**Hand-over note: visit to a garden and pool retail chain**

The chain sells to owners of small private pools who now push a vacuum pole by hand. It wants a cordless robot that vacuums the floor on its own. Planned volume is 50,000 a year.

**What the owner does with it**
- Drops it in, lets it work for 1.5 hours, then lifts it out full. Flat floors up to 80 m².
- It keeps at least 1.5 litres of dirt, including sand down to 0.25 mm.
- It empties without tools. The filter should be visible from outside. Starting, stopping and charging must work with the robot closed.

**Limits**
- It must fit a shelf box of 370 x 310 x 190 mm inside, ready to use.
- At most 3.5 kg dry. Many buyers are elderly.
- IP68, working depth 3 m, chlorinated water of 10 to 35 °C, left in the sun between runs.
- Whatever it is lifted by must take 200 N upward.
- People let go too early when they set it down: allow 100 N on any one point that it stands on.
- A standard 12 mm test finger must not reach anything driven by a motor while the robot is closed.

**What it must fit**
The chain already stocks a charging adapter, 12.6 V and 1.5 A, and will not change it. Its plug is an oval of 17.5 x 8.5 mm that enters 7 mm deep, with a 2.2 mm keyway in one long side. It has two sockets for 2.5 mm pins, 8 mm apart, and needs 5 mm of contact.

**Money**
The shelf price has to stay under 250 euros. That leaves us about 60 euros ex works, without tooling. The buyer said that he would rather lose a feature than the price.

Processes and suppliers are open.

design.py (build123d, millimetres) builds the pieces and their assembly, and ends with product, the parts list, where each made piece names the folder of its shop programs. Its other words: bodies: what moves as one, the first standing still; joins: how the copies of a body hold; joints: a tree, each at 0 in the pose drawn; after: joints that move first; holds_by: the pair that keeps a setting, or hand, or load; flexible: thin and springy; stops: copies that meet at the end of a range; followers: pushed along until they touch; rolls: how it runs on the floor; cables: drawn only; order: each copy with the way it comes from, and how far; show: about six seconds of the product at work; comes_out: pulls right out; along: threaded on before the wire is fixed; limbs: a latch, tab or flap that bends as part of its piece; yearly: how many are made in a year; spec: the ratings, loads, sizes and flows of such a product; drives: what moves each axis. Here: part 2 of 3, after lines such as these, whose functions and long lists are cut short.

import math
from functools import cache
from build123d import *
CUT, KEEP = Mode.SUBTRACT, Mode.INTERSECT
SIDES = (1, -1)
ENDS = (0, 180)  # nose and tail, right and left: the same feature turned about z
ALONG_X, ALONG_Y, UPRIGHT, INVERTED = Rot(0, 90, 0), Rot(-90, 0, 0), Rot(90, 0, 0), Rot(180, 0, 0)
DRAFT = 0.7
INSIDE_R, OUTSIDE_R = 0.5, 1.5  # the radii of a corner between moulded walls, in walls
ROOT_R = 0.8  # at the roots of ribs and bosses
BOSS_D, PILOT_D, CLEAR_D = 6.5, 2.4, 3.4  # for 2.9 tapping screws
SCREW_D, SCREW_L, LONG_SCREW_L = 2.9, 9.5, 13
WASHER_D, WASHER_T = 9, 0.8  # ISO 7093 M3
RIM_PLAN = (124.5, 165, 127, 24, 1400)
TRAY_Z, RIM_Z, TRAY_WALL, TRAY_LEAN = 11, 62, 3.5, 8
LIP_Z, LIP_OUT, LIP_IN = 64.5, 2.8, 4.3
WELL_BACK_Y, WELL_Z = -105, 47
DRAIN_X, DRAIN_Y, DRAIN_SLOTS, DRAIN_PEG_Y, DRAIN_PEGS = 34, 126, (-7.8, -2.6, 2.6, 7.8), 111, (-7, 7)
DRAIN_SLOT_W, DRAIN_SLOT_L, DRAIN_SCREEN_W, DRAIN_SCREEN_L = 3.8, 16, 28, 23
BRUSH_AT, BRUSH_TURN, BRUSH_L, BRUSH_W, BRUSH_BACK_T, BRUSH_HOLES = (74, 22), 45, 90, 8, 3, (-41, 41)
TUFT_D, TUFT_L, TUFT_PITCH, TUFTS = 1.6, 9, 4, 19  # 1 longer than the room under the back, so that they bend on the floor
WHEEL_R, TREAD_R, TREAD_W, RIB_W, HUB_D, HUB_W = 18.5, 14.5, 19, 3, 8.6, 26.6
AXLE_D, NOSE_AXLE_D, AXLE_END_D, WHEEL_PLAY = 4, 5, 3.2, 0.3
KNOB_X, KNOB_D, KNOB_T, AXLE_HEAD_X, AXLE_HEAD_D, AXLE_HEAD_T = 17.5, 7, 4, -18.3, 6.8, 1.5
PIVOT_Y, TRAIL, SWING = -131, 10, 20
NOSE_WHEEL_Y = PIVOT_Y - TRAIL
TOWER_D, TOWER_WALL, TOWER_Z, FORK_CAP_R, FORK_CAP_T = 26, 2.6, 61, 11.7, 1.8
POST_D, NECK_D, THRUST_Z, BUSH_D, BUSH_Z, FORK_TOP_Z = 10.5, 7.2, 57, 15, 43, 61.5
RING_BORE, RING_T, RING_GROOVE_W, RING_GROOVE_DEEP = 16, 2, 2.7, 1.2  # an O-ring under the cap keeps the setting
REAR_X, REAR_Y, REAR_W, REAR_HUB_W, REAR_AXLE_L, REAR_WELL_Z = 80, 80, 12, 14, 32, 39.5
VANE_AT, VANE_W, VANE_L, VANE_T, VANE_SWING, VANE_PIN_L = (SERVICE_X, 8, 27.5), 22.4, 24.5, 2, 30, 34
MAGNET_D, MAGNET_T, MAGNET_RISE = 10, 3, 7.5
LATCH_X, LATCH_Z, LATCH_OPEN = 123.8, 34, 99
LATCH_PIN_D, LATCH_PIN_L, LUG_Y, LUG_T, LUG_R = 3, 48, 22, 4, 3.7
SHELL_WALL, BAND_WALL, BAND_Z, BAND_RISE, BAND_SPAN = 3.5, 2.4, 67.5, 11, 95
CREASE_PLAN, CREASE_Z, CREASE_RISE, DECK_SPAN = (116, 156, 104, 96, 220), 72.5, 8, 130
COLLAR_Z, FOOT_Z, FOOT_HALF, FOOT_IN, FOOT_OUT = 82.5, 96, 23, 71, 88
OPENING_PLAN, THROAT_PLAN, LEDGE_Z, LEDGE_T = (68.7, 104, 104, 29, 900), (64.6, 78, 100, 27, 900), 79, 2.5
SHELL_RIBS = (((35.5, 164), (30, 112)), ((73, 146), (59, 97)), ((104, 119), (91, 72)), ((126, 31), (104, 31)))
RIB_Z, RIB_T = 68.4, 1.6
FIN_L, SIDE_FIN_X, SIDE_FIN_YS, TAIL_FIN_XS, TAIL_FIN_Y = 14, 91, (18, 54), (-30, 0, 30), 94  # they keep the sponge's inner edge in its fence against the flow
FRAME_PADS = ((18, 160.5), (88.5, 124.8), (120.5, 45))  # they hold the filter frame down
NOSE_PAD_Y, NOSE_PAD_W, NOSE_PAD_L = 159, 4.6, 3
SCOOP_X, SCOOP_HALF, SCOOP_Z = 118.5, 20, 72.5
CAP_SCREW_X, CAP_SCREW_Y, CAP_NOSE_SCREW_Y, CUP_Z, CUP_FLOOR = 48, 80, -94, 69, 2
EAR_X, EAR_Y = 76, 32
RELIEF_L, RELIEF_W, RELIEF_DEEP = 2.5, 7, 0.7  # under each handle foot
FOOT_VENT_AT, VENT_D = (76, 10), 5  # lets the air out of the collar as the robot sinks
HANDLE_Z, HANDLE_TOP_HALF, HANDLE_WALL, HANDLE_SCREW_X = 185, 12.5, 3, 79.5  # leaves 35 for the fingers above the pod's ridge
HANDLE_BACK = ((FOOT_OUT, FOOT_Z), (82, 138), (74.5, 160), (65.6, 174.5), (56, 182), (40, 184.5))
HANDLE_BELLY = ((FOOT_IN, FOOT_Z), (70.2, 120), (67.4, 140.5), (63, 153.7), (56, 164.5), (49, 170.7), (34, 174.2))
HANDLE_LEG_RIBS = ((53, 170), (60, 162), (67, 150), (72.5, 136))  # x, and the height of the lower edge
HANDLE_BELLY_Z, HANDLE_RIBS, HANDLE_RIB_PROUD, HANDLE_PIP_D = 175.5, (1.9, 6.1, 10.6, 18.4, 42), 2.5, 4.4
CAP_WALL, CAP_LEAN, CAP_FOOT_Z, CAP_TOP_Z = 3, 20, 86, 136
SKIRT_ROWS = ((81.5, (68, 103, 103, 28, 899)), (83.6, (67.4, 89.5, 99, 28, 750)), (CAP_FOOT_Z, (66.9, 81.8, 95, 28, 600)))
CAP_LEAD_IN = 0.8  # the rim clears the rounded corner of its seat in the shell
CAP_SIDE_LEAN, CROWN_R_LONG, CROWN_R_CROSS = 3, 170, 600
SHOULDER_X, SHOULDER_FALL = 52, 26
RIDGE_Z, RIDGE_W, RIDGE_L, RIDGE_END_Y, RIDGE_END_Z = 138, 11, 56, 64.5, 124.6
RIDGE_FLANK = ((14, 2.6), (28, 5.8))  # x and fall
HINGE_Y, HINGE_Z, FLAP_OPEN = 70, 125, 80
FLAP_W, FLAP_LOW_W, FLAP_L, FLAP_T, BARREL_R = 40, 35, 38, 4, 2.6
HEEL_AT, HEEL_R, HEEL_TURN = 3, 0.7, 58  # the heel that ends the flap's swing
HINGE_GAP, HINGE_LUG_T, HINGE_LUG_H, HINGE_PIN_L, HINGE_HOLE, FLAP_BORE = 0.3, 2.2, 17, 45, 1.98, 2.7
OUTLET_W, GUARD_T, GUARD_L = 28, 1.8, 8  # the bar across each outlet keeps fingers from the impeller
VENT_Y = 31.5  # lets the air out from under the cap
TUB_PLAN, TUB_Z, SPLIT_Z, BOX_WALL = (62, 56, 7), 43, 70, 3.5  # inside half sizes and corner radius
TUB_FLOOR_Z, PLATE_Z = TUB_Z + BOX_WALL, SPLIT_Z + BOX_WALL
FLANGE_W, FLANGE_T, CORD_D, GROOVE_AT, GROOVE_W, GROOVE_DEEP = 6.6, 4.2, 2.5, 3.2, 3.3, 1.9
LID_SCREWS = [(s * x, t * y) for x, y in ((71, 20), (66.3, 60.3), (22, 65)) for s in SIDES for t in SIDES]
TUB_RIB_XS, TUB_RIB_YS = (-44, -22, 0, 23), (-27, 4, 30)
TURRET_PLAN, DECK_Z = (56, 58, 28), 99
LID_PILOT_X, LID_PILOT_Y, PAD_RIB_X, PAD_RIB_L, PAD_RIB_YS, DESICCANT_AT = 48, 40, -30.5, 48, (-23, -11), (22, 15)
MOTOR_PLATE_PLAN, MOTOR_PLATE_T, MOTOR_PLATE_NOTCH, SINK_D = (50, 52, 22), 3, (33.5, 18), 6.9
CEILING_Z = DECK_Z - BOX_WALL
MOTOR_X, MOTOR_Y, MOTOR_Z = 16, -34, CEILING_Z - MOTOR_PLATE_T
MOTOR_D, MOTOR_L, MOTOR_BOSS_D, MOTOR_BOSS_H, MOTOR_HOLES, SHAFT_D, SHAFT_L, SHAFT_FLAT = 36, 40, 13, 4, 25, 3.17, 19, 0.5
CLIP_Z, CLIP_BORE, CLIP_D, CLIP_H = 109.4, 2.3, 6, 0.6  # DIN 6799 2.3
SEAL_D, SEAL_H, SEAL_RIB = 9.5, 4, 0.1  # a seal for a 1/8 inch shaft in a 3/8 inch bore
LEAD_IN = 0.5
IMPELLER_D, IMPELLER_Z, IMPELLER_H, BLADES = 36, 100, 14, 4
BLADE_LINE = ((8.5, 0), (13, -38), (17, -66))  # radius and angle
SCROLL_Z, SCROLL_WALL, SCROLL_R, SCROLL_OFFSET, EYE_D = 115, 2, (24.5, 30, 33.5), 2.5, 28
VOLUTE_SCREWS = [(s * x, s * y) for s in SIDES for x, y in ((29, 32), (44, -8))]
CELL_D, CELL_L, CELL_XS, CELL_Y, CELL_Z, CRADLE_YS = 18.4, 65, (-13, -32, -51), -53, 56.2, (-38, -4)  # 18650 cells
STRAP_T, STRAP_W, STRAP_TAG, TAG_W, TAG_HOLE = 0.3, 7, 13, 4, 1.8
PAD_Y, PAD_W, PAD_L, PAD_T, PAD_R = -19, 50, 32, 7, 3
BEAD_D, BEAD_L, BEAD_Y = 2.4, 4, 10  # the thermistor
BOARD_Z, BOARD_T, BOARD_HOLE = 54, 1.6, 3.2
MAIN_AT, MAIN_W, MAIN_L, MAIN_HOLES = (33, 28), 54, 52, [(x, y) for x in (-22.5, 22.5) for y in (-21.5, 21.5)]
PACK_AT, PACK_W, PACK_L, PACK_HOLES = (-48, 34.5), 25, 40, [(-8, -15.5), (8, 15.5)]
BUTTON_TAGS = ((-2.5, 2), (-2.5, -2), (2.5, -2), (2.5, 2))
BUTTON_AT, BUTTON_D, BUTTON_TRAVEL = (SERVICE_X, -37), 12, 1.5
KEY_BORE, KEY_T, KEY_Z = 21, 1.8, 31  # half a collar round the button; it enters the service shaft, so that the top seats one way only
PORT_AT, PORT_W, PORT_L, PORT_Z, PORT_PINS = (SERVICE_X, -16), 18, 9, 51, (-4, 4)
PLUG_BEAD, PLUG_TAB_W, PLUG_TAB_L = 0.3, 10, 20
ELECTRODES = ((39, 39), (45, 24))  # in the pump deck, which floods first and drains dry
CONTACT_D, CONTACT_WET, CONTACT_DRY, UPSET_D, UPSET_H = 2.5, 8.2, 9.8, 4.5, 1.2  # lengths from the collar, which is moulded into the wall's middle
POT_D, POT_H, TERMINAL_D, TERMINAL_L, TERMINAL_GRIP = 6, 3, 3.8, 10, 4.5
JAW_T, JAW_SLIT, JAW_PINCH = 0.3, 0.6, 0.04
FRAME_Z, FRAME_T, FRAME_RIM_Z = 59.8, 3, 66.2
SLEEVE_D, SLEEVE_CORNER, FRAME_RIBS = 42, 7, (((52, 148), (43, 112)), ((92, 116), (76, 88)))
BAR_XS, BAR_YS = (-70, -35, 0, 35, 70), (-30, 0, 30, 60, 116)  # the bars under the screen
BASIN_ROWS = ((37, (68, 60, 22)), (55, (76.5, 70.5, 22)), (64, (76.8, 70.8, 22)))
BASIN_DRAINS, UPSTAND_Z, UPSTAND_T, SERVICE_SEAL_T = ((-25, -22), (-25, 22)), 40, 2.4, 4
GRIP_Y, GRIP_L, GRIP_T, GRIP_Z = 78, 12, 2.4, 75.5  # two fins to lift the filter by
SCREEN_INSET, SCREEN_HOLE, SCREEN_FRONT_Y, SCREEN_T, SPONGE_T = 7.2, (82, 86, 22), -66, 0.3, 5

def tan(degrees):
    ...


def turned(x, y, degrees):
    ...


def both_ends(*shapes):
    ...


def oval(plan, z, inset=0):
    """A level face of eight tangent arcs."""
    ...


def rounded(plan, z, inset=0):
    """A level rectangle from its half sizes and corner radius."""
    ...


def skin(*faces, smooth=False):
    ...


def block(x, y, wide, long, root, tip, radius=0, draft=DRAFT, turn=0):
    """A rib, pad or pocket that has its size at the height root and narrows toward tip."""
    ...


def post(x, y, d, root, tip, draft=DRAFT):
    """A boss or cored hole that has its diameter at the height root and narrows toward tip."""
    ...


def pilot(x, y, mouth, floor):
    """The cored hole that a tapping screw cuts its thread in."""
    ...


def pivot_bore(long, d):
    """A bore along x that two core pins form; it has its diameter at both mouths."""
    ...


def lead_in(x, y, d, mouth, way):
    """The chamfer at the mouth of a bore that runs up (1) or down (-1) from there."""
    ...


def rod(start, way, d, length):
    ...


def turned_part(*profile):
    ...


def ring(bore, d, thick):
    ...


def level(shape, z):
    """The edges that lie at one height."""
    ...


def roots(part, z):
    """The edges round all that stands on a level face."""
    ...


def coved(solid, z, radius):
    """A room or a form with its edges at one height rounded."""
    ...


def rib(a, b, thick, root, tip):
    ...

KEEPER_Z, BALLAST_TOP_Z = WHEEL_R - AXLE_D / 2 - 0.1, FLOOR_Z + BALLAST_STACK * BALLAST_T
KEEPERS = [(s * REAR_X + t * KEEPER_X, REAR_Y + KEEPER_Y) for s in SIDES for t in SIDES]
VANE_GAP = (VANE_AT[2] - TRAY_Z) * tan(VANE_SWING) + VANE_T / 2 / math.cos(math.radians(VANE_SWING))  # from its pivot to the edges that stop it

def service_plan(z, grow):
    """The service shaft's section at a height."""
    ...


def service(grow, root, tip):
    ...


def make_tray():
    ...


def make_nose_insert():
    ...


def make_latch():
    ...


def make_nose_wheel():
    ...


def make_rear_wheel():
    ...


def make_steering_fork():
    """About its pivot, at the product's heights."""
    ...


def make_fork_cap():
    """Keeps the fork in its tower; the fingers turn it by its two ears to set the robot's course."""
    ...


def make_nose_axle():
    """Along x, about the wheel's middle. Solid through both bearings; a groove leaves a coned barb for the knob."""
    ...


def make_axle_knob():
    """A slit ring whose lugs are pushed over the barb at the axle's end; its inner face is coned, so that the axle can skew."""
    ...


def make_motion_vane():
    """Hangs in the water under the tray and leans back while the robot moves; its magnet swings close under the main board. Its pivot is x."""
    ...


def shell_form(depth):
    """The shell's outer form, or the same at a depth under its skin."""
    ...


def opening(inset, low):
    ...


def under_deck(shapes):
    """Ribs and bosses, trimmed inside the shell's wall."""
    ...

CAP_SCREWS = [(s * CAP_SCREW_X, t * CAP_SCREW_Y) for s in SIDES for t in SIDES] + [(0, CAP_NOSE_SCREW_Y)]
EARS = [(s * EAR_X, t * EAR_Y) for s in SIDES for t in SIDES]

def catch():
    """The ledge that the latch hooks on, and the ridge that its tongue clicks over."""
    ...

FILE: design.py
@cache
def make_shell():
    ledge = LEDGE_Z - LEDGE_T
    with BuildPart() as room:
        add(shell_form(SHELL_WALL))
        band = room.edges().filter_by(lambda e: abs(e.center().Y) > CREASE_PLAN[1] or abs(e.center().X) > CREASE_PLAN[0])
        fillet(band.filter_by(lambda e: e.center().Z > RIM_Z and e.length > BAND_SPAN), INSIDE_R * BAND_WALL)
        fillet(level(room, FOOT_Z - SHELL_WALL), INSIDE_R * SHELL_WALL)
        add(both_ends(coved(block(SCOOP_X + 5, 0, 15, 2 * SCOOP_HALF + 5, COLLAR_Z, SCOOP_Z - 2.6, 3), SCOOP_Z - 2.6, 2.5)), mode=CUT)  # behind the finger scoops
        fillet(room.edges(Select.NEW), INSIDE_R * BAND_WALL)
        add(skin(oval(OPENING_PLAN, ledge, -SHELL_WALL + 0.4), oval(OPENING_PLAN, FOOT_Z, -SHELL_WALL + 0.1)), mode=CUT)  # the collar
        fillet(room.edges(Select.NEW), INSIDE_R * SHELL_WALL)
    with BuildPart() as shell:
        add(shell_form(0))
        add(room.part, mode=CUT)
        inside = [rib((s * a[0], t * a[1]), (s * b[0], t * b[1]), RIB_T + 0.3, COLLAR_Z + 6, RIB_Z) for a, b in SHELL_RIBS for s in SIDES for t in SIDES]
        inside += both_ends(block(0, 160, RIB_T + 0.2, 12, COLLAR_Z, RIB_Z), block(0, NOSE_PAD_Y, NOSE_PAD_W, NOSE_PAD_L, BAND_Z + 5, FRAME_RIM_Z + 0.15))
        inside += [block(s * x, t * y, 2.2, 6, COLLAR_Z, FRAME_RIM_Z + 0.15, turn=-s * t * math.degrees(math.atan2(x, y - RIM_PLAN[1] + RIM_PLAN[2]))) for x, y in FRAME_PADS for s in SIDES for t in SIDES]
        inside += [block(s * SIDE_FIN_X, t * y, RIB_T + 0.3, FIN_L, COLLAR_Z + 6, RIB_Z) for y in SIDE_FIN_YS for s in SIDES for t in SIDES]
        inside += [post(x, y, BOSS_D + 0.6, FOOT_Z, PLATE_Z) for x, y in EARS]
        inside += [rib((x, y), (math.copysign(OPENING_PLAN[0], x), y), 2, FOOT_Z, ledge) for x, y in EARS]
        add(under_deck(inside))
        # The pod's seat, and the cups for its screws
        add(coved(opening(0, LEDGE_Z), LEDGE_Z, INSIDE_R * LEDGE_T), mode=CUT)
        add([post(x, y, BOSS_D + 4.8, ledge + 1, CUP_Z) for x, y in CAP_SCREWS])
        fillet(roots(shell, ledge), INSIDE_R * LEDGE_T)
        add(skin(oval(THROAT_PLAN, ledge - 1), oval(THROAT_PLAN, LEDGE_Z + 1, -0.1)), mode=CUT)
        add([post(x, y, BOSS_D + 0.5, LEDGE_Z, CUP_Z + CUP_FLOOR) for x, y in CAP_SCREWS], mode=CUT)
        add([post(x, y, CLEAR_D, CUP_Z, LEDGE_Z, 0) for x, y in CAP_SCREWS], mode=CUT)
        add([pilot(x, y, PLATE_Z, PLATE_Z + 13.5) for x, y in EARS], mode=CUT)
        # The sponge's fins under the tail of the seat
        add([block(x, TAIL_FIN_Y, RIB_T, FIN_L, ledge + 1, RIB_Z) for x in TAIL_FIN_XS])
        # Handle feet: a screw hole, a vent, two locating pegs, and a relief for the gate's stub
        add(both_ends(block(FOOT_OUT, 0, 2 * RELIEF_L, RELIEF_W, FOOT_Z - RELIEF_DEEP, FOOT_Z + 1, 1, -3)), mode=CUT)
        add(both_ends(post(HANDLE_SCREW_X, 0, CLEAR_D, FOOT_Z - 4, FOOT_Z, 0), post(*FOOT_VENT_AT, VENT_D, FOOT_Z - 4, FOOT_Z, 0)), mode=CUT)
        add(both_ends(*(post(HANDLE_SCREW_X - 3, s * (FOOT_HALF - HANDLE_WALL - 2.1), 3.2, FOOT_Z - 1, FOOT_Z + 2.5) for s in SIDES)))
        # Finger scoops and catches for the latches
        add(both_ends(coved(block(SCOOP_X + 10, 0, 20, 2 * SCOOP_HALF, SCOOP_Z, COLLAR_Z, 2, -4), SCOOP_Z, INSIDE_R * BAND_WALL)), mode=CUT)
        add(both_ends(catch()))
    return shell.part


def arch(points, crown, low=FOOT_Z):
    """The face under an arch, in the plane across the robot."""
    with BuildSketch(Plane.XZ) as face:
        with BuildLine():
            curve = [*points, (0, crown), *((-x, z) for x, z in points[::-1])]
            Spline(*curve)
            if low < curve[0][1]:
                Polyline(curve[0], (curve[0][0] + 0.2, low), (curve[-1][0] - 0.2, low), curve[-1])
            else:
                Line(curve[0], curve[-1])
        make_face()
    return face.sketch


def sunk(points, crown, depth):
    """An arch's points moved inward along its normals; the foot stays level."""
    line = [Vector(p) for p in (*points, (0, crown))]
    ways = [(line[k + 1] - line[max(k - 1, 0)]).normalized() for k in range(len(points))]
    moved = [(p.X - depth * w.Y, p.Y + depth * w.X) for p, w in zip(line, ways)]
    return [(points[0][0] - depth, points[0][1]), *moved[1:]], crown - depth


@cache
def handle_form(depth):
    """The solid arch of the handle, at a depth under its skin."""
    lean = (FOOT_HALF - HANDLE_TOP_HALF) / (HANDLE_Z - FOOT_Z)
    with BuildPart() as form:
        extrude(arch(*sunk(HANDLE_BACK, HANDLE_Z, depth)), amount=FOOT_HALF + 1, both=True)
        with BuildSketch(Plane.YZ):
            low, high = FOOT_HALF - depth + 2 * lean, HANDLE_TOP_HALF - depth - 2 * lean
            Polygon((-low, FOOT_Z - 2), (low, FOOT_Z - 2), (high, HANDLE_Z + 2), (-high, HANDLE_Z + 2), align=None)
        extrude(amount=FOOT_OUT + 2, both=True, mode=KEEP)
        fillet(form.edges().filter_by(lambda e: e.center().Z > FOOT_Z + 10), 6 - depth)
    return form.part


@cache
def make_handle():
    with BuildPart() as ribs:
        add([block(s * x, 0, 1.8, 2 * HANDLE_TOP_HALF - 1, HANDLE_Z, HANDLE_Z - 24, draft=0.6) for x in HANDLE_RIBS for s in SIDES])
        add([block(s * x, 0, 2.1, 2 * FOOT_HALF, z + 25, z, draft=0.6) for x, z in HANDLE_LEG_RIBS for s in SIDES])
        # A rib down the middle of each leg, with a round pip at its two lower crossings; the foot's boss and its gussets
        ends = [x for x, _ in HANDLE_LEG_RIBS[2:]] + [HANDLE_SCREW_X]
        add(both_ends(*(rib((x, 0), (end, 0), 1.9, z + 25, z + 2) for (x, z), end in zip(HANDLE_LEG_RIBS[1:], ends))))
        add(both_ends(*(post(x, 0, HANDLE_PIP_D, z + 25, z + 1, 0.6) for x, z in HANDLE_LEG_RIBS[2:])))
        add(both_ends(post(HANDLE_SCREW_X, 0, BOSS_D + 1.1, FOOT_Z + 55, FOOT_Z, 0.6), block(HANDLE_SCREW_X + 5, 0, 8, 2.4, FOOT_Z + 50, FOOT_Z, draft=0.6), block(HANDLE_SCREW_X + 1, 0, 2.5, 2 * FOOT_HALF, FOOT_Z + 50, FOOT_Z + 4, draft=0.6)))
        add(handle_form(HANDLE_WALL / 2), mode=KEEP)
        extrude(arch(*sunk(HANDLE_BELLY, HANDLE_BELLY_Z, HANDLE_RIB_PROUD), FOOT_Z - 1), amount=FOOT_HALF + 1, both=True, mode=CUT)
    with BuildPart() as handle:
        add(handle_form(0))
        add(handle_form(HANDLE_WALL), mode=CUT)
        extrude(arch(HANDLE_BELLY, HANDLE_BELLY_Z, FOOT_Z - 1), amount=FOOT_HALF + 1, both=True, mode=CUT)
        add(ribs.part)
        add(both_ends(pilot(HANDLE_SCREW_X, 0, FOOT_Z, FOOT_Z + 20)), mode=CUT)
    return handle.part


# ---------------------------------------------------------------- pod cap and outlet flaps


def cap_plan(z):
    half_x, half_y, *radii = SKIRT_ROWS[-1][1]
    return half_x - (z - CAP_FOOT_Z) * tan(CAP_SIDE_LEAN), half_y - (z - CAP_FOOT_Z) * tan(CAP_LEAN), *radii


def cap_wall(depth, low=CAP_FOOT_Z):
    return skin(*(oval(cap_plan(z), z, depth * 1.05) for z in (low, RIDGE_Z + 2)))


def ridge_section(y, top):
    """The ridge's flat top and hollow flanks."""
    (mid, mid_fall), (edge, fall) = RIDGE_FLANK
    with BuildSketch(Plane.XZ.offset(-y)) as section:
        with BuildLine():
            Line((-RIDGE_W / 2, top), (RIDGE_W / 2, top))
            for s in SIDES:
                ThreePointArc((s * RIDGE_W / 2, top), (s * mid, top - mid_fall), (s * edge, top - fall))
            Polyline((edge, top - fall), (edge, top - fall - 1.5), (-edge, top - fall - 1.5), (-edge, top - fall))
        make_face()
    return section.sketch.face()


def cap_form(depth):
    """The cap's outer form, or the same at a depth under its skin."""
    share, foot = depth / CAP_WALL, CAP_FOOT_Z - 0.8 * depth
    axis_z, top = CAP_TOP_Z - CROWN_R_LONG, CAP_TOP_Z - depth
    axis, knee = Axis((0, 0, axis_z), (1, 0, 0)), (SHOULDER_X - depth / 4, top - SHOULDER_X**2 / (2 * CROWN_R_CROSS))
    with BuildPart() as crown:
        with BuildSketch(Plane.XZ):
            with BuildLine():
                edge = top - 75**2 / (2 * CROWN_R_CROSS)
                ThreePointArc((75, edge), (0, top), (-75, edge))
                Polyline((75, edge), (75, axis_z + 20), (-75, axis_z + 20), (-75, edge))
            make_face()
        revolve(axis=axis, revolution_arc=120)
    with BuildPart() as shoulders:
        with BuildSketch(Plane.XZ):
            fall = tan(SHOULDER_FALL)
            Polygon((knee[0] - 4, knee[1] + 4 * fall), (knee[0] + 20, knee[1] - 20 * fall), (knee[0] + 20, top + 2), align=None)
            mirror(about=Plane.YZ)
        revolve(axis=axis, revolution_arc=60)
    with BuildPart() as form:
        add(cap_wall(depth, foot))
        add(crown.part.rotate(axis, -60), mode=KEEP)
        chamfer(form.edges().filter_by(lambda e: min(v.Z for v in e.vertices()) > foot + 10), 3 - 1.5 * share)
        add(shoulders.part.rotate(axis, -30), mode=CUT)
        # The ridge along the top runs down to each hinge
        run = ((RIDGE_END_Y - depth, RIDGE_END_Z - 0.7 * depth), (RIDGE_L / 2 - 0.2 * depth, RIDGE_Z - depth))
        add(skin(*(ridge_section(-y, z) for y, z in run), *(ridge_section(y, z) for y, z in run[::-1])))
        # The flared skirt
        (edge_z, edge_plan), (mid_z, mid_plan), _ = SKIRT_ROWS
        loft([oval(edge_plan, edge_z - 0.9 * depth, 0.9 * depth), oval(mid_plan, mid_z - 0.9 * depth, 0.95 * depth), oval(cap_plan(foot), foot, depth * 1.05)])
        rim = [(LEDGE_Z - share, 0.9 * depth - 0.1)] if depth else [(LEDGE_Z, CAP_LEAD_IN - 0.1), (LEDGE_Z + CAP_LEAD_IN, -0.1)]
        loft([oval(edge_plan, z, inset) for z, inset in (*rim, (edge_z - 0.9 * depth, 0.9 * depth))], ruled=True)
    return form.part


def flap_place():
    """The nose flap's frame: x is its pin, -z runs down it, -y is its face."""
    return Pos(0, -HINGE_Y, HINGE_Z) * Rot(-CAP_LEAN, 0, 0)


HEEL_STOP_Z = HINGE_Z - HEEL_AT * math.sin(math.radians(FLAP_OPEN + CAP_LEAN - HEEL_TURN)) - HEEL_R


NOZZLE_Y = TURRET_PLAN[1] - 0.1


def outlet_bore():
    """From the scroll out through the cap, flaring a little."""
    high = SCROLL_Z - DECK_Z
    return Pos(0, 0, DECK_Z + high / 2) * Rot(90, 0, 0) * block(0, 0, OUTLET_W, high, NOZZLE_Y, HINGE_Y + 20, INSIDE_R * SCROLL_WALL, -1)


def hinge_bracket():
    """Two lugs, the hood between them, and the land that the flap seats on."""
    half = FLAP_W / 2 + HINGE_GAP
    with BuildPart() as land:
        with BuildSketch(Plane.XZ.offset(-FLAP_T / 2 - 0.05)):
            with Locations((0, -19.5)):
                RectangleRounded(OUTLET_W + 6, 24, 3)
        extrude(amount=-2.2)
    with BuildPart() as bracket:
        with BuildSketch(Plane.YZ) as side:
            top, back, low = HINGE_Z + 3.2, -HINGE_Y + 5.9, HINGE_Z - HINGE_LUG_H
            Polygon((-HINGE_Y - 3.5, low), (-HINGE_Y + 1, low), (back + 0.3, HINGE_Z - 5), (back, top), (-HINGE_Y - 3.1, top), align=None)
            fillet(side.vertices().group_by(Axis.Y)[-1].sort_by(Axis.X)[0], 2.8)
        extrude(amount=half + HINGE_LUG_T + 1, both=True)
        add(block(0, -HINGE_Y, 2 * (half + HINGE_LUG_T + 0.2), 30, low, top + 1, draft=0.6), mode=KEEP)
        add(block(0, -HINGE_Y - 8, 2 * half, 18, low - 1, top + 1, draft=-0.6), mode=CUT)
        add(flap_place() * land.part)
    return bracket.part


@cache
def make_pod_cap():
    half = FLAP_W / 2 + HINGE_GAP
    with BuildPart() as bosses:
        add([post(x, y, BOSS_D + 0.2, CAP_FOOT_Z + 3, CUP_Z + CUP_FLOOR) for x, y in CAP_SCREWS])
        add(cap_form(CAP_WALL / 2).fuse(Solid.make_box(200, 200, 10, Plane((-100, -100, LEDGE_Z - 10)))), mode=KEEP)
    with BuildPart() as room:
        add(cap_form(CAP_WALL))
        fillet(room.edges().filter_by(lambda e: abs(e.center().X) > SHOULDER_X + CAP_WALL and min(v.Z for v in e.vertices()) > SCROLL_Z - 5), INSIDE_R * CAP_WALL)
    with BuildPart() as cap:
        add(cap_form(0))
        fillet(level(cap, CAP_FOOT_Z), INSIDE_R * CAP_WALL)  # where the skirt meets the wall
        add(both_ends(hinge_bracket()))
        add(room.part, mode=CUT)
        add(both_ends(block(0, -HINGE_Y - 2, 2 * half + 0.4, 12, HEEL_STOP_Z, HINGE_Z + 5, draft=-0.6), outlet_bore()), mode=CUT)
        add(both_ends(rod((-30, -HINGE_Y, HINGE_Z), (1, 0, 0), HINGE_HOLE, 60)), mode=CUT)
        add(post(0, VENT_Y, VENT_D, RIDGE_Z - 8, RIDGE_Z, 0), mode=CUT)
        add(bosses.part)
        add([pilot(x, y, CUP_Z + CUP_FLOOR, CUP_Z + SCREW_L + 1) for x, y in CAP_SCREWS], mode=CUT)
    return cap.part


@cache
def make_outlet_flap():
    def outline(inset):
        with BuildSketch(Plane.XZ) as face:
            with BuildLine():
                top = -7.5 if inset else 4
                for s in SIDES:
                    Line((s * (FLAP_W / 2 - inset), top), (s * (FLAP_W / 2 - inset), -13))
                    TangentArc((s * (FLAP_W / 2 - inset), -13), (s * (FLAP_LOW_W / 2 - inset), inset - FLAP_L), tangent=(0, -1))
                Line((inset - FLAP_W / 2, top), (FLAP_W / 2 - inset, top))
                Line((inset - FLAP_LOW_W / 2, inset - FLAP_L), (FLAP_LOW_W / 2 - inset, inset - FLAP_L))
            make_face()
            fillet(face.vertices().group_by(Axis.Y)[0], 8 - inset * 0.7)
            if inset:
                fillet(face.vertices().group_by(Axis.Y)[-1], 2)
        return face.sketch

    heel = turned(HEEL_AT, 0, HEEL_TURN)
    with BuildPart() as hinge:
        with BuildSketch(Plane.YZ):
            Circle(BARREL_R)
            with Locations(heel):
                Circle(HEEL_R)
            Polygon((0, 0), (BARREL_R, 0), (heel[0] + HEEL_R, heel[1]), (heel[0], heel[1] + HEEL_R), (0, heel[1] + HEEL_R + 0.05), (-1.2, 2.3), align=None)
        extrude(amount=FLAP_W / 2, both=True)
    with BuildPart() as flap:
        extrude(outline(0), amount=FLAP_T / 2, both=True)
        chamfer(flap.faces().sort_by(Axis.Y)[0].edges(), 0.8)
        split(bisect_by=Plane.XY, keep=Keep.BOTTOM)
        add(hinge.part)
        extrude(Pos(0, -FLAP_T / 2, 0) * outline(4.5), amount=1.7, dir=(0, 1, 0), taper=25, mode=CUT)
        add(pivot_bore(FLAP_W, FLAP_BORE), mode=CUT)
    return flap.part


# ---------------------------------------------------------------- dry housing and pumps

MOTORS = [(s * MOTOR_X, s * MOTOR_Y) for s in SIDES]
MAIN_SCREWS = [(MAIN_AT[0] + x, MAIN_AT[1] + y) for x, y in MAIN_HOLES]
PACK_SCREWS = [(PACK_AT[0] + x, PACK_AT[1] + y) for x, y in PACK_HOLES]
MOTOR_SCREWS = [(x + s * MOTOR_HOLES / 2, y) for x, y in MOTORS for s in SIDES]
MOTOR_SCREW_Z = CEILING_Z - 0.1
TUB_RIB_Z = TUB_Z - 4.5
PAD_Z, CELL_END = CELL_Z + CELL_D / 2, CELL_Y + CELL_L
PORT_KEY_Z = TUB_Z + 4.2  # the port's key starts above the plug's sealing bead
CHARGE_PINS = [Pos(PORT_AT[0] + x, PORT_AT[1], PORT_Z + BOX_WALL / 2) for x in PORT_PINS]
WATER_PINS = [Pos(x, y, DECK_Z - BOX_WALL / 2) * INVERTED for x, y in ELECTRODES]


def port_room(grow, root, tip, draft=DRAFT):
    return block(*PORT_AT, PORT_W + 2 * grow, PORT_L + 2 * grow, root, tip, PORT_L / 2 - 0.7 + grow, draft)


def potting_cup():
    """On the dry side of the wall that holds a pin, about the pin's origin."""
    with BuildPart() as cup:
        add(post(0, 0, POT_D + 3, 0, BOX_WALL / 2 + POT_H))
        add(post(0, 0, POT_D, 0, BOX_WALL + POT_H, 0), mode=CUT)
    return cup.part


@cache
def make_battery_tub():
    """The lower half of the dry housing: cells, boards, button and charging port."""
    lean = (SPLIT_Z - TUB_Z) * tan(DRAFT)
    with BuildPart() as cradles:
        add([block(CELL_XS[1] - 1, y, 60, 2, TUB_FLOOR_Z - 1, CELL_Z - 3) for y in CRADLE_YS])
        add([rod((x, CELL_Y, CELL_Z + 0.15), (0, 1, 0), CELL_D + 0.3, CELL_L) for x in CELL_XS], mode=CUT)
        # End stops
        add([block(x, CELL_Y - 2.5, 2, 4, TUB_FLOOR_Z - 1, CELL_Z) for x in CELL_XS] + [block(CELL_XS[1] - 1, CELL_END + 1.4, 60, 1.8, TUB_FLOOR_Z - 1, BOARD_Z - 0.4)])
    with BuildPart() as key:
        add(post(*BUTTON_AT, KEY_BORE + 2 * KEY_T + 0.3, TUB_Z + 1, KEY_Z))
        add([post(*BUTTON_AT, KEY_BORE, KEY_Z, TUB_Z + 1), block(BUTTON_AT[0], BUTTON_AT[1] + KEY_BORE, 2 * KEY_BORE, 2 * KEY_BORE, KEY_Z, TUB_Z + 1, draft=3)], mode=CUT)
    with BuildPart() as tub:
        loft([rounded(TUB_PLAN, TUB_Z, lean - BOX_WALL), rounded(TUB_PLAN, SPLIT_Z, -BOX_WALL)], ruled=True)
        fillet(level(tub, TUB_Z), OUTSIDE_R * BOX_WALL)
        loft([rounded(TUB_PLAN, SPLIT_Z - FLANGE_T, 0.1 - FLANGE_W), rounded(TUB_PLAN, SPLIT_Z, -FLANGE_W)], ruled=True)
        fillet(roots(tub, SPLIT_Z - FLANGE_T), ROOT_R)
        add([post(x, y, BOSS_D + 0.3, SPLIT_Z, SPLIT_Z - 12.5) for x, y in LID_SCREWS])
        add([rib((x, y), (x * 0.9 if abs(x) > 30 else x, y * 0.89 if abs(y) > 30 else y), 2, SPLIT_Z - 1, SPLIT_Z - 12) for x, y in LID_SCREWS])
        # Ribs under the floor bear the water's pressure; they stop short of the service shaft
        add([block(x, 0, 2, 110, TUB_Z + 1, TUB_RIB_Z) for x in TUB_RIB_XS])
        add([rib((-60, y), (60 if y > VANE_AT[1] + VANE_GAP else TUB_RIB_XS[-1], y), 2, TUB_Z + 1, TUB_RIB_Z) for y in TUB_RIB_YS])
        add(key.part)
        add(coved(skin(rounded(TUB_PLAN, TUB_FLOOR_Z, lean), rounded(TUB_PLAN, SPLIT_Z)), TUB_FLOOR_Z, INSIDE_R * BOX_WALL), mode=CUT)
        # Gasket groove
        with BuildSketch(Plane.XY.offset(SPLIT_Z)):
            add(rounded(TUB_PLAN, 0, -GROOVE_AT - GROOVE_W / 2))
            add(rounded(TUB_PLAN, 0, -GROOVE_AT + GROOVE_W / 2), mode=CUT)
        extrude(amount=-GROOVE_DEEP, mode=CUT)
        add([pilot(x, y, SPLIT_Z, SPLIT_Z - 10.5) for x, y in LID_SCREWS], mode=CUT)
        add(cradles.part)
        add([post(x, y, BOSS_D, TUB_FLOOR_Z - 1, BOARD_Z) for x, y in MAIN_SCREWS + PACK_SCREWS])
        add([pilot(x, y, BOARD_Z, TUB_FLOOR_Z - 1.1) for x, y in MAIN_SCREWS + PACK_SCREWS], mode=CUT)
        # Charging port with its key and its two moulded-in pins, and the button's hole
        add(port_room(2.4, TUB_FLOOR_Z - 1, PORT_Z + BOX_WALL))
        add([port_room(0, TUB_Z, PORT_Z), port_room(LEAD_IN, TUB_Z, TUB_Z + 2 * LEAD_IN, 45)], mode=CUT)
        add(block(PORT_AT[0], PORT_AT[1] + PORT_L / 2, 1.8, 3, PORT_Z + 1, PORT_KEY_Z))
        add([place * potting_cup() for place in CHARGE_PINS])
        add([place * contact() for place in CHARGE_PINS], mode=CUT)
        add(post(*BUTTON_AT, BUTTON_D + 0.2, TUB_Z, TUB_FLOOR_Z, -DRAFT), mode=CUT)
    return tub.part

@cache
def make_motor_housing():
    """The upper half of the dry housing; its deck is the floor of both pumps."""
    lean, ceiling = (DECK_Z - PLATE_Z) * tan(1), CEILING_Z
    with BuildPart() as housing:
        with BuildSketch(Plane.XY.offset(SPLIT_Z)):
            add(rounded(TUB_PLAN, 0, -FLANGE_W))
            with Locations(*LID_SCREWS):
                Circle(BOSS_D / 2 + 0.6)
            with Locations(*((math.copysign(EAR_X - 7, x), y) for x, y in EARS)):
                RectangleRounded(25, 16, 5)
        extrude(amount=BOX_WALL)
        loft([rounded(TURRET_PLAN, PLATE_Z), rounded(TURRET_PLAN, DECK_Z, lean)], ruled=True)
        fillet(roots(housing, PLATE_Z), INSIDE_R * BOX_WALL)
        add([post(x, y, CLEAR_D, SPLIT_Z, PLATE_Z, 0) for x, y in LID_SCREWS + EARS], mode=CUT)
        add([rib((math.copysign(50, x), y), (math.copysign(64, x), y), 2.2, PLATE_Z - 1, PLATE_Z + 2.6) for x, y in EARS])
        add(coved(skin(rounded(TURRET_PLAN, SPLIT_Z, BOX_WALL - 0.05), rounded(TURRET_PLAN, ceiling, BOX_WALL + lean)), ceiling, INSIDE_R * BOX_WALL), mode=CUT)
        # Pilots that set it in the tub's corners, and ribs that hold the cells down
        add([block(s * (TUB_PLAN[0] - 1.3), t * LID_PILOT_Y, 2, 12, SPLIT_Z + 1, SPLIT_Z - 2.2) for s in SIDES for t in SIDES])
        add([block(s * LID_PILOT_X, t * (TUB_PLAN[1] - 1.3), 10, 2, SPLIT_Z + 1, SPLIT_Z - 2.2) for s in SIDES for t in SIDES])
        add([block(PAD_RIB_X, y, PAD_RIB_L, 2.2, ceiling + 1, SPLIT_Z, draft=0.6) for y in PAD_RIB_YS])
        fillet(housing.edges(Select.NEW).filter_by(lambda e: e.center().Z > SPLIT_Z + 1), ROOT_R)
        # Seal towers over the motors' pilots, and bosses with a blind hole at each end, for the volute and the motor plate
        add([post(x, y, SEAL_D + 4.4, DECK_Z - 1, DECK_Z + SEAL_H) for x, y in MOTORS] + [post(x, y, BOSS_D + 0.3, DECK_Z - 1, SCROLL_Z) for x, y in VOLUTE_SCREWS])
        fillet(roots(housing, DECK_Z), ROOT_R)
        for x, y in MOTORS:
            add([post(x, y, MOTOR_BOSS_D + 0.3, ceiling, MOTOR_Z + MOTOR_BOSS_H + 0.2, 0.6), post(x, y, SHAFT_D + 1.4, ceiling, DECK_Z + 1, 0), post(x, y, SEAL_D, DECK_Z, DECK_Z + SEAL_H, 0)], mode=CUT)
            add([lead_in(x, y, MOTOR_BOSS_D + 0.3, ceiling, 1), lead_in(x, y, SEAL_D, DECK_Z + SEAL_H, -1)], mode=CUT)
        add([hole for x, y in VOLUTE_SCREWS for hole in (pilot(x, y, SCROLL_Z, SCROLL_Z + SCROLL_WALL - SCREW_L - 1), pilot(x, y, ceiling, MOTOR_Z + SCREW_L + 1))], mode=CUT)
        # The two moulded-in water electrodes
        add([place * potting_cup() for place in WATER_PINS])
        add([place * contact() for place in WATER_PINS], mode=CUT)
    return housing.part


@cache
def make_motor_plate():
    """Notched for the cell pad's ribs and for the electrodes."""
    with BuildPart() as plate:
        with BuildSketch() as outline:
            add(rounded(MOTOR_PLATE_PLAN, 0))
            with Locations((PAD_RIB_X, sum(PAD_RIB_YS) / 2)):
                Rectangle(PAD_RIB_L + 3, PAD_RIB_YS[1] - PAD_RIB_YS[0] + 5, mode=CUT)
            with Locations(MOTOR_PLATE_NOTCH):
                Rectangle(40, 40, align=Align.MIN, mode=CUT)
            smooth = rounded(MOTOR_PLATE_PLAN, 0).vertices()
            fillet(outline.vertices().filter_by(lambda v: all(v.distance_to(other) > 0.1 for other in smooth)), 2)
            with Locations(*MOTORS):
                Circle(MOTOR_BOSS_D / 2 + 0.1, mode=CUT)
            with Locations(*VOLUTE_SCREWS):
                Circle(CLEAR_D / 2, mode=CUT)
        extrude(amount=MOTOR_PLATE_T)
        with Locations(*((x, y, MOTOR_PLATE_T) for x, y in MOTOR_SCREWS)):
            CounterSinkHole(CLEAR_D / 2, SINK_D / 2, counter_sink_angle=90)
    return plate.part


@cache
def make_housing_gasket():
    with BuildPart() as gasket:
        path = rounded(TUB_PLAN, 0, -GROOVE_AT).outer_wire()
        with BuildSketch(Plane(path @ 0, z_dir=path % 0)):
            Circle(CORD_D / 2)
        sweep(path=path)
    return gasket.part


def scroll(z, out, mouth):
    """The nose pump's scroll: three quarter turns open anticlockwise from its tongue, and an S-bend leads to the outlet."""
    (first, second, third), half = SCROLL_R, OUTLET_W / 2
    a = Vector(MOTOR_X + SCROLL_OFFSET, MOTOR_Y + SCROLL_OFFSET, z)
    b = a + Vector(first - second, 0)
    c = b + Vector(0, second - third)
    wide, long = third - c.X - half, c.Y + NOZZLE_Y - 0.5
    swing = 2 * math.degrees(math.atan2(wide, long))
    bend = long / 2 / math.sin(math.radians(swing))
    tongue = -math.degrees(math.acos((half + out - a.X) / (first + out)))
    turns = ((a, first + out, tongue, 0), (b, second + out, 0, 90), (c, third + out, 90, 180), (c + Vector(bend - third, 0), bend + out, 180, 180 + swing), (Vector(-half - bend, c.Y - long, z), bend - out, swing, 0))
    arcs = [Edge.make_three_point_arc(*(centre + Vector(turned(radius, 0, angle)) for angle in (start, (start + end) / 2, end))) for centre, radius, start, end in turns]
    corners = [arcs[-1] @ 1, (-half - out, -mouth, z), (half + out, -mouth, z), arcs[0] @ 0]
    return Face(Wire(arcs + [Edge.make_line(p, q) for p, q in zip(corners, corners[1:])]))


def cap_end(gap):
    """A leaning cylinder that lies a gap inside the cap's front wall."""
    _, half_y, end, *_ = cap_plan(SCROLL_Z)
    radius = (end - CAP_WALL) / math.cos(math.radians(CAP_LEAN))
    return Pos(0, 1.05 * CAP_WALL + gap - half_y, SCROLL_Z) * Rot(-CAP_LEAN, 0, 0) * post(0, radius, 2 * radius, -100, 100, 0)


@cache
def make_volute_cover():
    top, radius = SCROLL_Z + SCROLL_WALL, INSIDE_R * SCROLL_WALL
    walls = both_ends(skin(scroll(DECK_Z, SCROLL_WALL, 80), scroll(SCROLL_Z, SCROLL_WALL + 0.2, 80), scroll(top, SCROLL_WALL + 0.15, 80)))
    with BuildPart() as plate:
        add([block(0, 0, 200, 200, SCROLL_Z, top), *walls])
        fillet(roots(plate, SCROLL_Z), radius)
        with BuildSketch(Plane.XY.offset(top)):
            Polygon(*VOLUTE_SCREWS[::-1], align=None)
            offset(amount=4.5)
        extrude(amount=-2 * SCROLL_WALL, mode=KEEP)
    with BuildPart() as room:
        add(skin(scroll(DECK_Z, -0.05, NOZZLE_Y), scroll(SCROLL_Z, -0.25, NOZZLE_Y)))
        fillet(level(room, SCROLL_Z).filter_by(lambda e: e.center().Y > 0.1 - NOZZLE_Y), radius)
    with BuildPart() as cover:
        add([*walls, plate.part])
        add(both_ends(block(0, -NOZZLE_Y - 10, OUTLET_W + 2 * SCROLL_WALL, 20, DECK_Z, DECK_Z - SCROLL_WALL)))
        for inside in both_ends(cap_end(0.3)):
            add(inside, mode=KEEP)
        add(both_ends(room.part, outlet_bore()), mode=CUT)
        lips = cover.edges().filter_by(lambda e: abs(e.center().Y) > NOZZLE_Y + 5 and e.length > OUTLET_W - 3).group_by(Axis.Z, tol_digits=1)
        chamfer(lips[0] + lips[2], 0.4)  # the mouths' two sharp edges
        add(both_ends(Pos(0, 0, (DECK_Z + SCROLL_Z) / 2) * UPRIGHT * block(0, 0, OUTLET_W + 2, GUARD_T, NOZZLE_Y, NOZZLE_Y + GUARD_L, draft=2)))
        add([post(x, y, EYE_D, SCROLL_Z, top, -20) for x, y in MOTORS] + [post(x, y, CLEAR_D, SCROLL_Z, top, 0) for x, y in VOLUTE_SCREWS], mode=CUT)
    return cover.part


def shaft_section(z, play=0):
    with BuildSketch(Plane.XY.offset(z)) as section:
        Circle((SHAFT_D + play) / 2)
        with Locations(((SHAFT_D + play) / 2 - SHAFT_FLAT, 0)):
            Rectangle(2, 4, align=(Align.MIN, Align.CENTER), mode=CUT)
    return section.sketch


HUB_SEAT, HUB_TOP = DECK_Z + SEAL_H + 0.6 - IMPELLER_Z, CLIP_Z - 0.15 - IMPELLER_Z


@cache
def make_impeller():
    """Open, with backward-curved blades; it turns anticlockwise seen from above. The shaft's flat drives it, and an E-clip keeps it on."""
    tip, dome, plate = IMPELLER_D / 2, SEAL_D / 2 + 2.9, 1.8

    def blade(z, half):
        line = [(*turned(r, 0, a), z) for r, a in BLADE_LINE]
        arc = Edge.make_three_point_arc(*line)
        edges = [[arc @ t + (arc % t).cross(Vector(0, 0, s * half)) for t in (0, 0.5, 1)] for s in SIDES]
        ends = [Edge.make_three_point_arc(edges[0][k], arc @ t + (arc % t) * half * (2 * t - 1), edges[1][k]) for k, t in ((0, 0), (2, 1))]
        return Face(Wire([Edge.make_three_point_arc(*edges[0]), ends[1], Edge.make_three_point_arc(*edges[1]), ends[0]]))

    with BuildPart() as impeller:
        with BuildSketch(Plane.XZ):
            Polygon((dome, 0), (tip, 0), (tip - 0.05, plate), (dome + 1.8, plate), (dome + 1.2, HUB_SEAT + 1.4), (4, HUB_SEAT + 2.2), (3.9, HUB_TOP - 0.6), (3.3, HUB_TOP), (0, HUB_TOP), (0, HUB_SEAT), (dome - 0.1, HUB_SEAT), align=None)
        revolve(axis=Axis.Z)
        with PolarLocations(0, BLADES):
            add(skin(blade(plate - 0.5, 0.85), blade(IMPELLER_H, 0.7)))
        extrude(shaft_section(HUB_SEAT, 0.12), amount=HUB_TOP, mode=CUT)
    return impeller.part


@cache
def make_port_plug():
    """Silicone; it keeps the water off the charging pins. A thin bead seals, and its tab hangs down the service shaft."""
    deep, flange, port = PORT_Z - TUB_Z - 0.5, 1.5, (PORT_W / 2, PORT_L / 2, PORT_L / 2 - 0.7)
    with BuildPart() as plug:
        with BuildSketch():
            RectangleRounded(PORT_W + 4, PORT_L + 4, 5)
        extrude(amount=-flange)
        loft([rounded(port, z, inset) for z, inset in ((0, 0.15), (1.4, 0.15), (1.9, -PLUG_BEAD), (2.3, -PLUG_BEAD), (3.2, 0.2), (deep, 0.4))], ruled=True)
        add(block(0, -PORT_L / 2 - 0.6, PLUG_TAB_W, 2.6, -flange, -flange - PLUG_TAB_L, 1))
        add([block(0, 0, PORT_W - 4.6, PORT_L - 4.6, deep, 0.5, 1.8), block(0, PORT_L / 2, 2.2, 6, deep, PORT_KEY_Z - TUB_Z - 0.4, draft=0)], mode=CUT)
    return plug.part


CONTACT_TIP = 0.4
CONTACT_PROFILE = (
    (0, -CONTACT_WET), (CONTACT_D / 2 - CONTACT_TIP, -CONTACT_WET), (CONTACT_D / 2, CONTACT_TIP - CONTACT_WET),
    *((d / 2, s * UPSET_H / 2) for d, s in ((CONTACT_D, -1), (UPSET_D, -1), (UPSET_D, 1), (CONTACT_D, 1))),
    (CONTACT_D / 2, CONTACT_DRY - CONTACT_TIP), (CONTACT_D / 2 - CONTACT_TIP, CONTACT_DRY), (0, CONTACT_DRY),
)


def contact():
    """A pin with a collar, which is its origin; its dry end points up."""
    return turned_part(*CONTACT_PROFILE)


@cache
def make_charge_pin():
    return contact()


@cache
def make_water_electrode():
    return contact()


CELL_PITCH = CELL_XS[0] - CELL_XS[1]


def strap(long):
    with BuildPart() as part:
        with BuildSketch() as outline:
            Rectangle(long, STRAP_W)
            Rectangle(TAG_W, STRAP_TAG, align=(Align.CENTER, Align.MIN))
            fillet(outline.vertices(), 0.5)
            with Locations((0, STRAP_TAG - TAG_W / 2)):
                Circle(TAG_HOLE / 2, mode=CUT)
        extrude(amount=STRAP_T)
    return part.part


@cache
def make_cell_bridge():
    return strap(CELL_PITCH + STRAP_W)


@cache
def make_cell_tab():
    return strap(STRAP_W)


@cache
def make_cell_pad():
    with BuildPart() as pad:
        with BuildSketch():
            RectangleRounded(PAD_W, PAD_L, PAD_R)
        extrude(amount=PAD_T)
    return pad.part


BOARD_R = 3


def board(wide, long, holes):
    with BuildPart() as part:
        with BuildSketch():
            RectangleRounded(wide, long, BOARD_R)
            with Locations(*holes):
                Circle(BOARD_HOLE / 2, mode=CUT)
        extrude(amount=BOARD_T)
    return part.part


@cache
def make_main_board():
    return board(MAIN_W, MAIN_L, MAIN_HOLES)


@cache
def make_protection_board():
    return board(PACK_W, PACK_L, PACK_HOLES)


# ---------------------------------------------------------------- filter

FRAME_TOP = FRAME_Z + FRAME_T


def filter_field(inset):
    """The horseshoe of screen round the basin."""
    with BuildSketch() as field:
        add(oval(RIM_PLAN, 0, SCREEN_INSET + inset))
        add(rounded(SCREEN_HOLE, 0, -inset), mode=CUT)
        with Locations((0, SCREEN_FRONT_Y + inset)):
            Rectangle(300, 120, align=(Align.CENTER, Align.MAX), mode=CUT)
    return field.sketch


def basin(depth):
    (low, floor), (knee, waist), (top, mouth) = BASIN_ROWS
    return skin(rounded(floor, low - depth, -0.6 * depth), rounded(waist, knee - 0.2 * depth, -depth), rounded(mouth, top if not depth else FRAME_Z + 1, -depth))


def sleeve(grow, low, high):
    """Round behind the steering tower and square toward the nose."""

    def section(z):
        r = SLEEVE_D / 2 + grow - (FRAME_TOP - z) * tan(6.5)
        with BuildSketch(Plane.XY.offset(z)) as plan:
            with Locations((0, PIVOT_Y)):
                Circle(r)
                Rectangle(2 * r, r, align=(Align.CENTER, Align.MAX))
            fillet(plan.vertices().group_by(Axis.Y)[0], SLEEVE_CORNER + r - SLEEVE_D / 2)
        return plan.sketch.face()

    return skin(section(WELL_Z + TRAY_WALL + low), section(high))


@cache
def make_filter_frame():
    skirt, floor = LIP_IN + 0.3, BASIN_ROWS[0][0]
    with BuildSketch(Plane.XY.offset(FRAME_Z)) as windows:
        add(filter_field(4.5))
        with Locations(*((0, y) for y in BAR_YS)):
            Rectangle(300, 3, mode=CUT)
        with Locations(*((x, 130) for x in BAR_XS)):
            Rectangle(3, 100, mode=CUT)
    with BuildSketch(Plane.XY.offset(FRAME_TOP)) as fence:
        add(filter_field(-1.3))
        add(filter_field(0.2), mode=CUT)
        add(oval(RIM_PLAN, 0, SCREEN_INSET + 3), mode=KEEP)
    with BuildPart() as frame:
        loft([oval(RIM_PLAN, FRAME_Z, skirt + 0.3), oval(RIM_PLAN, LIP_Z, skirt)], ruled=True)
        extrude(oval(RIM_PLAN, LIP_Z, LIP_OUT + 0.2), amount=FRAME_RIM_Z - LIP_Z, dir=(0, 0, 1))
        loft([oval(RIM_PLAN, FRAME_TOP, SCREEN_INSET + 0.2), oval(RIM_PLAN, FRAME_RIM_Z, SCREEN_INSET)], ruled=True, mode=CUT)
        add([coved(basin(FRAME_T), floor - FRAME_T, OUTSIDE_R * FRAME_T), sleeve(1.8, 0, FRAME_Z + 1)])
        fillet(roots(frame, FRAME_Z), INSIDE_R * FRAME_T)
        add([coved(basin(0), floor, INSIDE_R * FRAME_T), sleeve(0, -1, FRAME_TOP + 1)], mode=CUT)
        extrude(windows.sketch, amount=FRAME_T, mode=CUT)
        extrude(fence.sketch, amount=2.8)
        # The basin's two drains, its collar round the service shaft, and the grips
        add([block(at_x + x, at_y, DRAIN_SLOT_W, DRAIN_SLOT_L, floor - FRAME_T, floor, draft=0) for at_x, at_y in BASIN_DRAINS for x in DRAIN_SLOTS], mode=CUT)
        add(service(UPSTAND_T - 0.3, floor - 1, UPSTAND_Z))
        add(service(-0.3, floor - FRAME_T, UPSTAND_Z), mode=CUT)
        add(both_ends(block(0, GRIP_Y, GRIP_T, GRIP_L, FRAME_TOP - 1, GRIP_Z, 1)))
        # Ribs that stiffen the plain nose
        add([rib((s * a[0], -a[1]), (s * b[0], -b[1]), 1.6, FRAME_TOP - 1, FRAME_TOP + 2.5) for a, b in FRAME_RIBS for s in SIDES])
    return frame.part


@cache
def make_filter_screen():
    with BuildPart() as screen:
        extrude(filter_field(1), amount=SCREEN_T)
    return screen.part


@cache
def make_filter_sponge():
    with BuildPart() as sponge:
        extrude(filter_field(0), amount=SPONGE_T)
    return sponge.part


@cache
def make_service_seal():
    """Stuck under the tub; the filter's collar presses into it and shuts the service shaft off from the pumps' suction."""
    with BuildPart() as seal:
        with BuildSketch():
            add(service_plan(0, 3.3))
            add(service_plan(0, -1.1), mode=CUT)
        extrude(amount=SERVICE_SEAL_T)
    return seal.part


# ---------------------------------------------------------------- bought parts


def pan_screw(d, length, head, tip):
    with BuildPart() as screw:
        add(turned_part((0, -length), (tip, -length), (d / 2, -length + (d / 2 - tip) * 2), (d / 2, 0), (head / 2, 0), (head / 2, 1.3), (head / 3, 2.4), (0, 2.4)))
        add([block(0, 0, 2.8, 0.7, 2.4, 1, draft=0, turn=turn) for turn in (0, 90)], mode=CUT)
    return screw.part


@cache
def make_tapping_screw(length=SCREW_L):
    return pan_screw(SCREW_D, length, 5.5, 0.3)


@cache
def make_motor_screw():
    """ISO 10642 M3 x 6; the top of its head is z = 0."""
    with BuildPart() as screw:
        add(turned_part((0, -6), (1.2, -6), (1.5, -5.7), (1.5, -1.86), (3.36, 0), (0, 0)))
        with BuildSketch():
            RegularPolygon(1, 6, major_radius=False)
        extrude(amount=-1.2, mode=CUT)
    return screw.part


@cache
def make_washer():
    return ring(3.2, WASHER_D, WASHER_T)


@cache
def make_friction_ring():
    with BuildPart() as o_ring:
        Torus((RING_BORE + RING_T) / 2, RING_T / 2)
    return o_ring.part


@cache
def make_potting():
    return ring(CONTACT_D, POT_D, POT_H)


@cache
def make_pin_terminal():
    """A socket that is crimped on its lead; the pin spreads its four sprung jaws. The pin's tip is z = 0."""
    r, bore, top = TERMINAL_D / 2, CONTACT_D / 2 - JAW_PINCH, TERMINAL_L - TERMINAL_GRIP
    with BuildPart() as terminal:
        add(turned_part((bore, -TERMINAL_GRIP), (bore + JAW_T, -TERMINAL_GRIP), (bore + JAW_T, 0), (r, 0), (r, 1), (r - 0.7, 2), (r - 0.7, top), (0, top), (0, 0), (bore, 0)))
        with BuildSketch():
            Rectangle(TERMINAL_D, JAW_SLIT)
            Rectangle(JAW_SLIT, TERMINAL_D)
        extrude(amount=-TERMINAL_GRIP, mode=CUT)
    return terminal.part


@cache
def make_impeller_clip():
    """Its mouth faces -x."""
    with BuildPart() as clip:
        add(ring(CLIP_BORE, CLIP_D, CLIP_H))
        with BuildSketch():
            Polygon((0, 0.97), (-1.2, 0.97), (-3, 1.5), (-3, -1.5), (-1.2, -0.97), (0, -0.97), align=None)
        extrude(amount=CLIP_H, mode=CUT)
    return clip.part


@cache
def knurled_pin(d, end):
    r, knurl = d / 2, d / 2 + 0.035  # the knurl's teeth stand 0.1 proud, and are drawn plain
    return turned_part((0, 0), (r - 0.2, 0), (r, 0.2), (r, end - 2.2), (knurl, end - 2), (knurl, end - 0.2), (r - 0.2, end), (0, end))


@cache
def make_thermistor():
    with BuildPart() as bead:
        Cylinder(BEAD_D / 2, BEAD_L, align=(Align.CENTER, Align.CENTER, Align.MAX))
        fillet(bead.edges().filter_by(GeomType.CIRCLE), 0.4)
    return bead.part


def dowel(d, length):
    return turned_part((0, 0), (d / 2 - 0.2, 0), (d / 2, 0.2), (d / 2, length - 0.2), (d / 2 - 0.2, length), (0, length))


ROTOR_D, ROTOR_L = 17, 24


@cache
def make_motor_stator():
    """Can, windings, bearings and driver; its face is z = 0."""
    bore, gap, r = SHAFT_D / 2 + 0.02, ROTOR_D / 2 + 0.4, MOTOR_D / 2
    with BuildPart() as stator:
        add(turned_part((bore, MOTOR_BOSS_H), (MOTOR_BOSS_D / 2, MOTOR_BOSS_H), (MOTOR_BOSS_D / 2, 0), (r - 0.8, 0), (r, -0.8), (r, 6 - MOTOR_L), (r - 0.5, 6 - MOTOR_L), (r - 0.5, -MOTOR_L), (5, -MOTOR_L), (5, -MOTOR_L - 2), (0, -MOTOR_L - 2), (0, 1 - MOTOR_L), (bore, 1 - MOTOR_L), (bore, -ROTOR_L - 6.1), (gap, -ROTOR_L - 6.1), (gap, -5.9), (bore, -5.9)))
        add([post(s * MOTOR_HOLES / 2, 0, 3, 0, -5, 0) for s in SIDES], mode=CUT)
    return stator.part


@cache
def make_motor_rotor():
    flat, r = IMPELLER_Z + HUB_SEAT - MOTOR_Z, SHAFT_D / 2
    with BuildPart() as rotor:
        add([post(0, 0, SHAFT_D, 1.5 - MOTOR_L, flat, 0), post(0, 0, ROTOR_D, -6, -6 - ROTOR_L, 0)])
        extrude(shaft_section(flat), amount=SHAFT_L - flat)
        add(Pos(0, 0, CLIP_Z - MOTOR_Z) * ring(CLIP_BORE, CLIP_D, CLIP_H + 0.05), mode=CUT)
        add(turned_part((r, SHAFT_L - LEAD_IN), (r, SHAFT_L), (r - 0.6 * LEAD_IN, SHAFT_L)), mode=CUT)  # leads the seal on
    return rotor.part


@cache
def make_shaft_seal():
    """Two rubber ribs round it grip and seal in the bore. It goes on after the motor, over a sleeve that covers the shaft's flat and groove."""
    r, lip = SEAL_D / 2, SHAFT_D / 2
    ribs = [(r + out, z + dz) for z in (1.2, 2.8) for out, dz in ((0, -0.5), (SEAL_RIB, -0.2), (SEAL_RIB, 0.2), (0, 0.5))]
    return turned_part((lip, 0), (r, 0), *ribs, (r, SEAL_H), (r - 1, SEAL_H), (r - 1, 1.2), (lip + 1.2, 1.2), (lip + 1, SEAL_H - 0.6), (lip, SEAL_H - 0.6), (lip, SEAL_H - 1.2), (lip + 0.5, 1.4), (lip, 0.5))


@cache
def make_cell():
    r = CELL_D / 2
    return turned_part((0, 0), (r - 0.4, 0), (r, 0.5), (r, CELL_L - 1.7), (r - 0.4, CELL_L - 1.2), (3.3, CELL_L - 1.2), (3.3, CELL_L), (0, CELL_L))


@cache
def make_button_body():
    r = BUTTON_D / 2
    with BuildPart() as body:
        add(turned_part((0, -18), (r - 0.6, -18), (r - 0.6, -12), (r, -12), (r, 0), (r + 1, 0), (r + 1, 1), (r + 0.4, 1.5), (4.55, 1.5), (4.55, -3.7), (0, -3.7)))
        add([block(x, y, 0.5, 1.8, -18, -23, draft=0) for x, y in BUTTON_TAGS])
    return body.part


@cache
def make_button_plunger():
    return turned_part((0, -2.2), (4.5, -2.2), (4.5, 1.5), (4.2, 1.8), (0, 1.8))


@cache
def make_button_nut():
    with BuildPart() as nut:
        with BuildSketch():
            RegularPolygon(7, 6, major_radius=False)
            Circle(BUTTON_D / 2, mode=CUT)
        extrude(amount=-3)
    return nut.part


@cache
def make_brush_strip():
    """A plastic back with a row of tufts, which the floor bends aside; the back's top is z = 0."""
    room = TRAY_Z - BRUSH_BACK_T
    with BuildPart() as brush:
        add(block(0, 0, BRUSH_W, BRUSH_L, 0, -BRUSH_BACK_T, 2, draft=0))
        tuft = Solid.make_loft([Wire.make_circle(r, Plane((x, 0, z))) for r, x, z in ((TUFT_D / 2, 0, -BRUSH_BACK_T), (TUFT_D / 2 + 0.4, math.sqrt(TUFT_L**2 - room**2), -TRAY_Z))])
        with GridLocations(0, TUFT_PITCH, 1, TUFTS):
            add(tuft)
        add([post(0, y, CLEAR_D, 0, -BRUSH_BACK_T, 0) for y in BRUSH_HOLES], mode=CUT)
    return brush.part


@cache
def make_desiccant():
    with BuildPart() as packet:
        Box(30, 20, 5, align=(Align.CENTER, Align.CENTER, Align.MAX))
        fillet(packet.edges(), 2)
    return packet.part


TURNS = [Rot(0, 0, turn) for turn in ENDS]
BUTTON = Pos(*BUTTON_AT, TUB_Z) * INVERTED
BEAD_X, BEAD_Z = CELL_XS[1] - CELL_PITCH / 2, CELL_Z + math.sqrt((CELL_D + BEAD_D) ** 2 - CELL_PITCH**2) / 2

if __name__ == "__main__":
    screw, long_screw = make_tapping_screw(), make_tapping_screw(LONG_SCREW_L)
    assembly = Compound(children=[
        Location() * make_tray(),  # Tray-1
        *[turn * make_nose_insert() for turn in TURNS],  # Nose insert
        *[turn * make_latch() for turn in TURNS],  # Latch
        *[turn * Pos(LATCH_X, -LATCH_PIN_L / 2, LATCH_Z) * ALONG_Y * knurled_pin(LATCH_PIN_D, LATCH_PIN_L) for turn in TURNS],  # Latch pin
        Pos(0, PIVOT_Y) * make_steering_fork(),  # Steering fork-1
        Pos(0, PIVOT_Y, FORK_TOP_Z) * make_fork_cap(),  # Fork cap-1
        Pos(0, NOSE_WHEEL_Y, WHEEL_R) * ALONG_X * make_nose_wheel(),  # Nose wheel-1
        Pos(0, NOSE_WHEEL_Y, WHEEL_R) * make_nose_axle(),  # Nose axle-1
        Pos(KNOB_X, NOSE_WHEEL_Y, WHEEL_R) * ALONG_X * make_axle_knob(),  # Axle knob-1
        Pos(0, PIVOT_Y, (TOWER_Z - RING_GROOVE_DEEP + FORK_TOP_Z) / 2) * make_friction_ring(),  # Friction ring-1
        *[Pos(s * REAR_X, REAR_Y, WHEEL_R) * ALONG_X * make_rear_wheel() for s in SIDES],  # Rear wheel
        *[Pos(s * REAR_X - REAR_AXLE_L / 2, REAR_Y, WHEEL_R) * ALONG_X * dowel(AXLE_D, REAR_AXLE_L) for s in SIDES],  # Rear axle
        *[Pos(x, y, KEEPER_Z - WASHER_T) * make_washer() for x, y in KEEPERS],  # Keeper washer
        *[Pos(x, y, KEEPER_Z - WASHER_T) * INVERTED * screw for x, y in KEEPERS],  # Keeper screw
        Pos(VANE_AT) * make_motion_vane(),  # Motion vane-1
        Pos(VANE_AT) * Pos(0, -MAGNET_T / 2, MAGNET_RISE) * ALONG_Y * dowel(MAGNET_D, MAGNET_T),  # Vane magnet-1
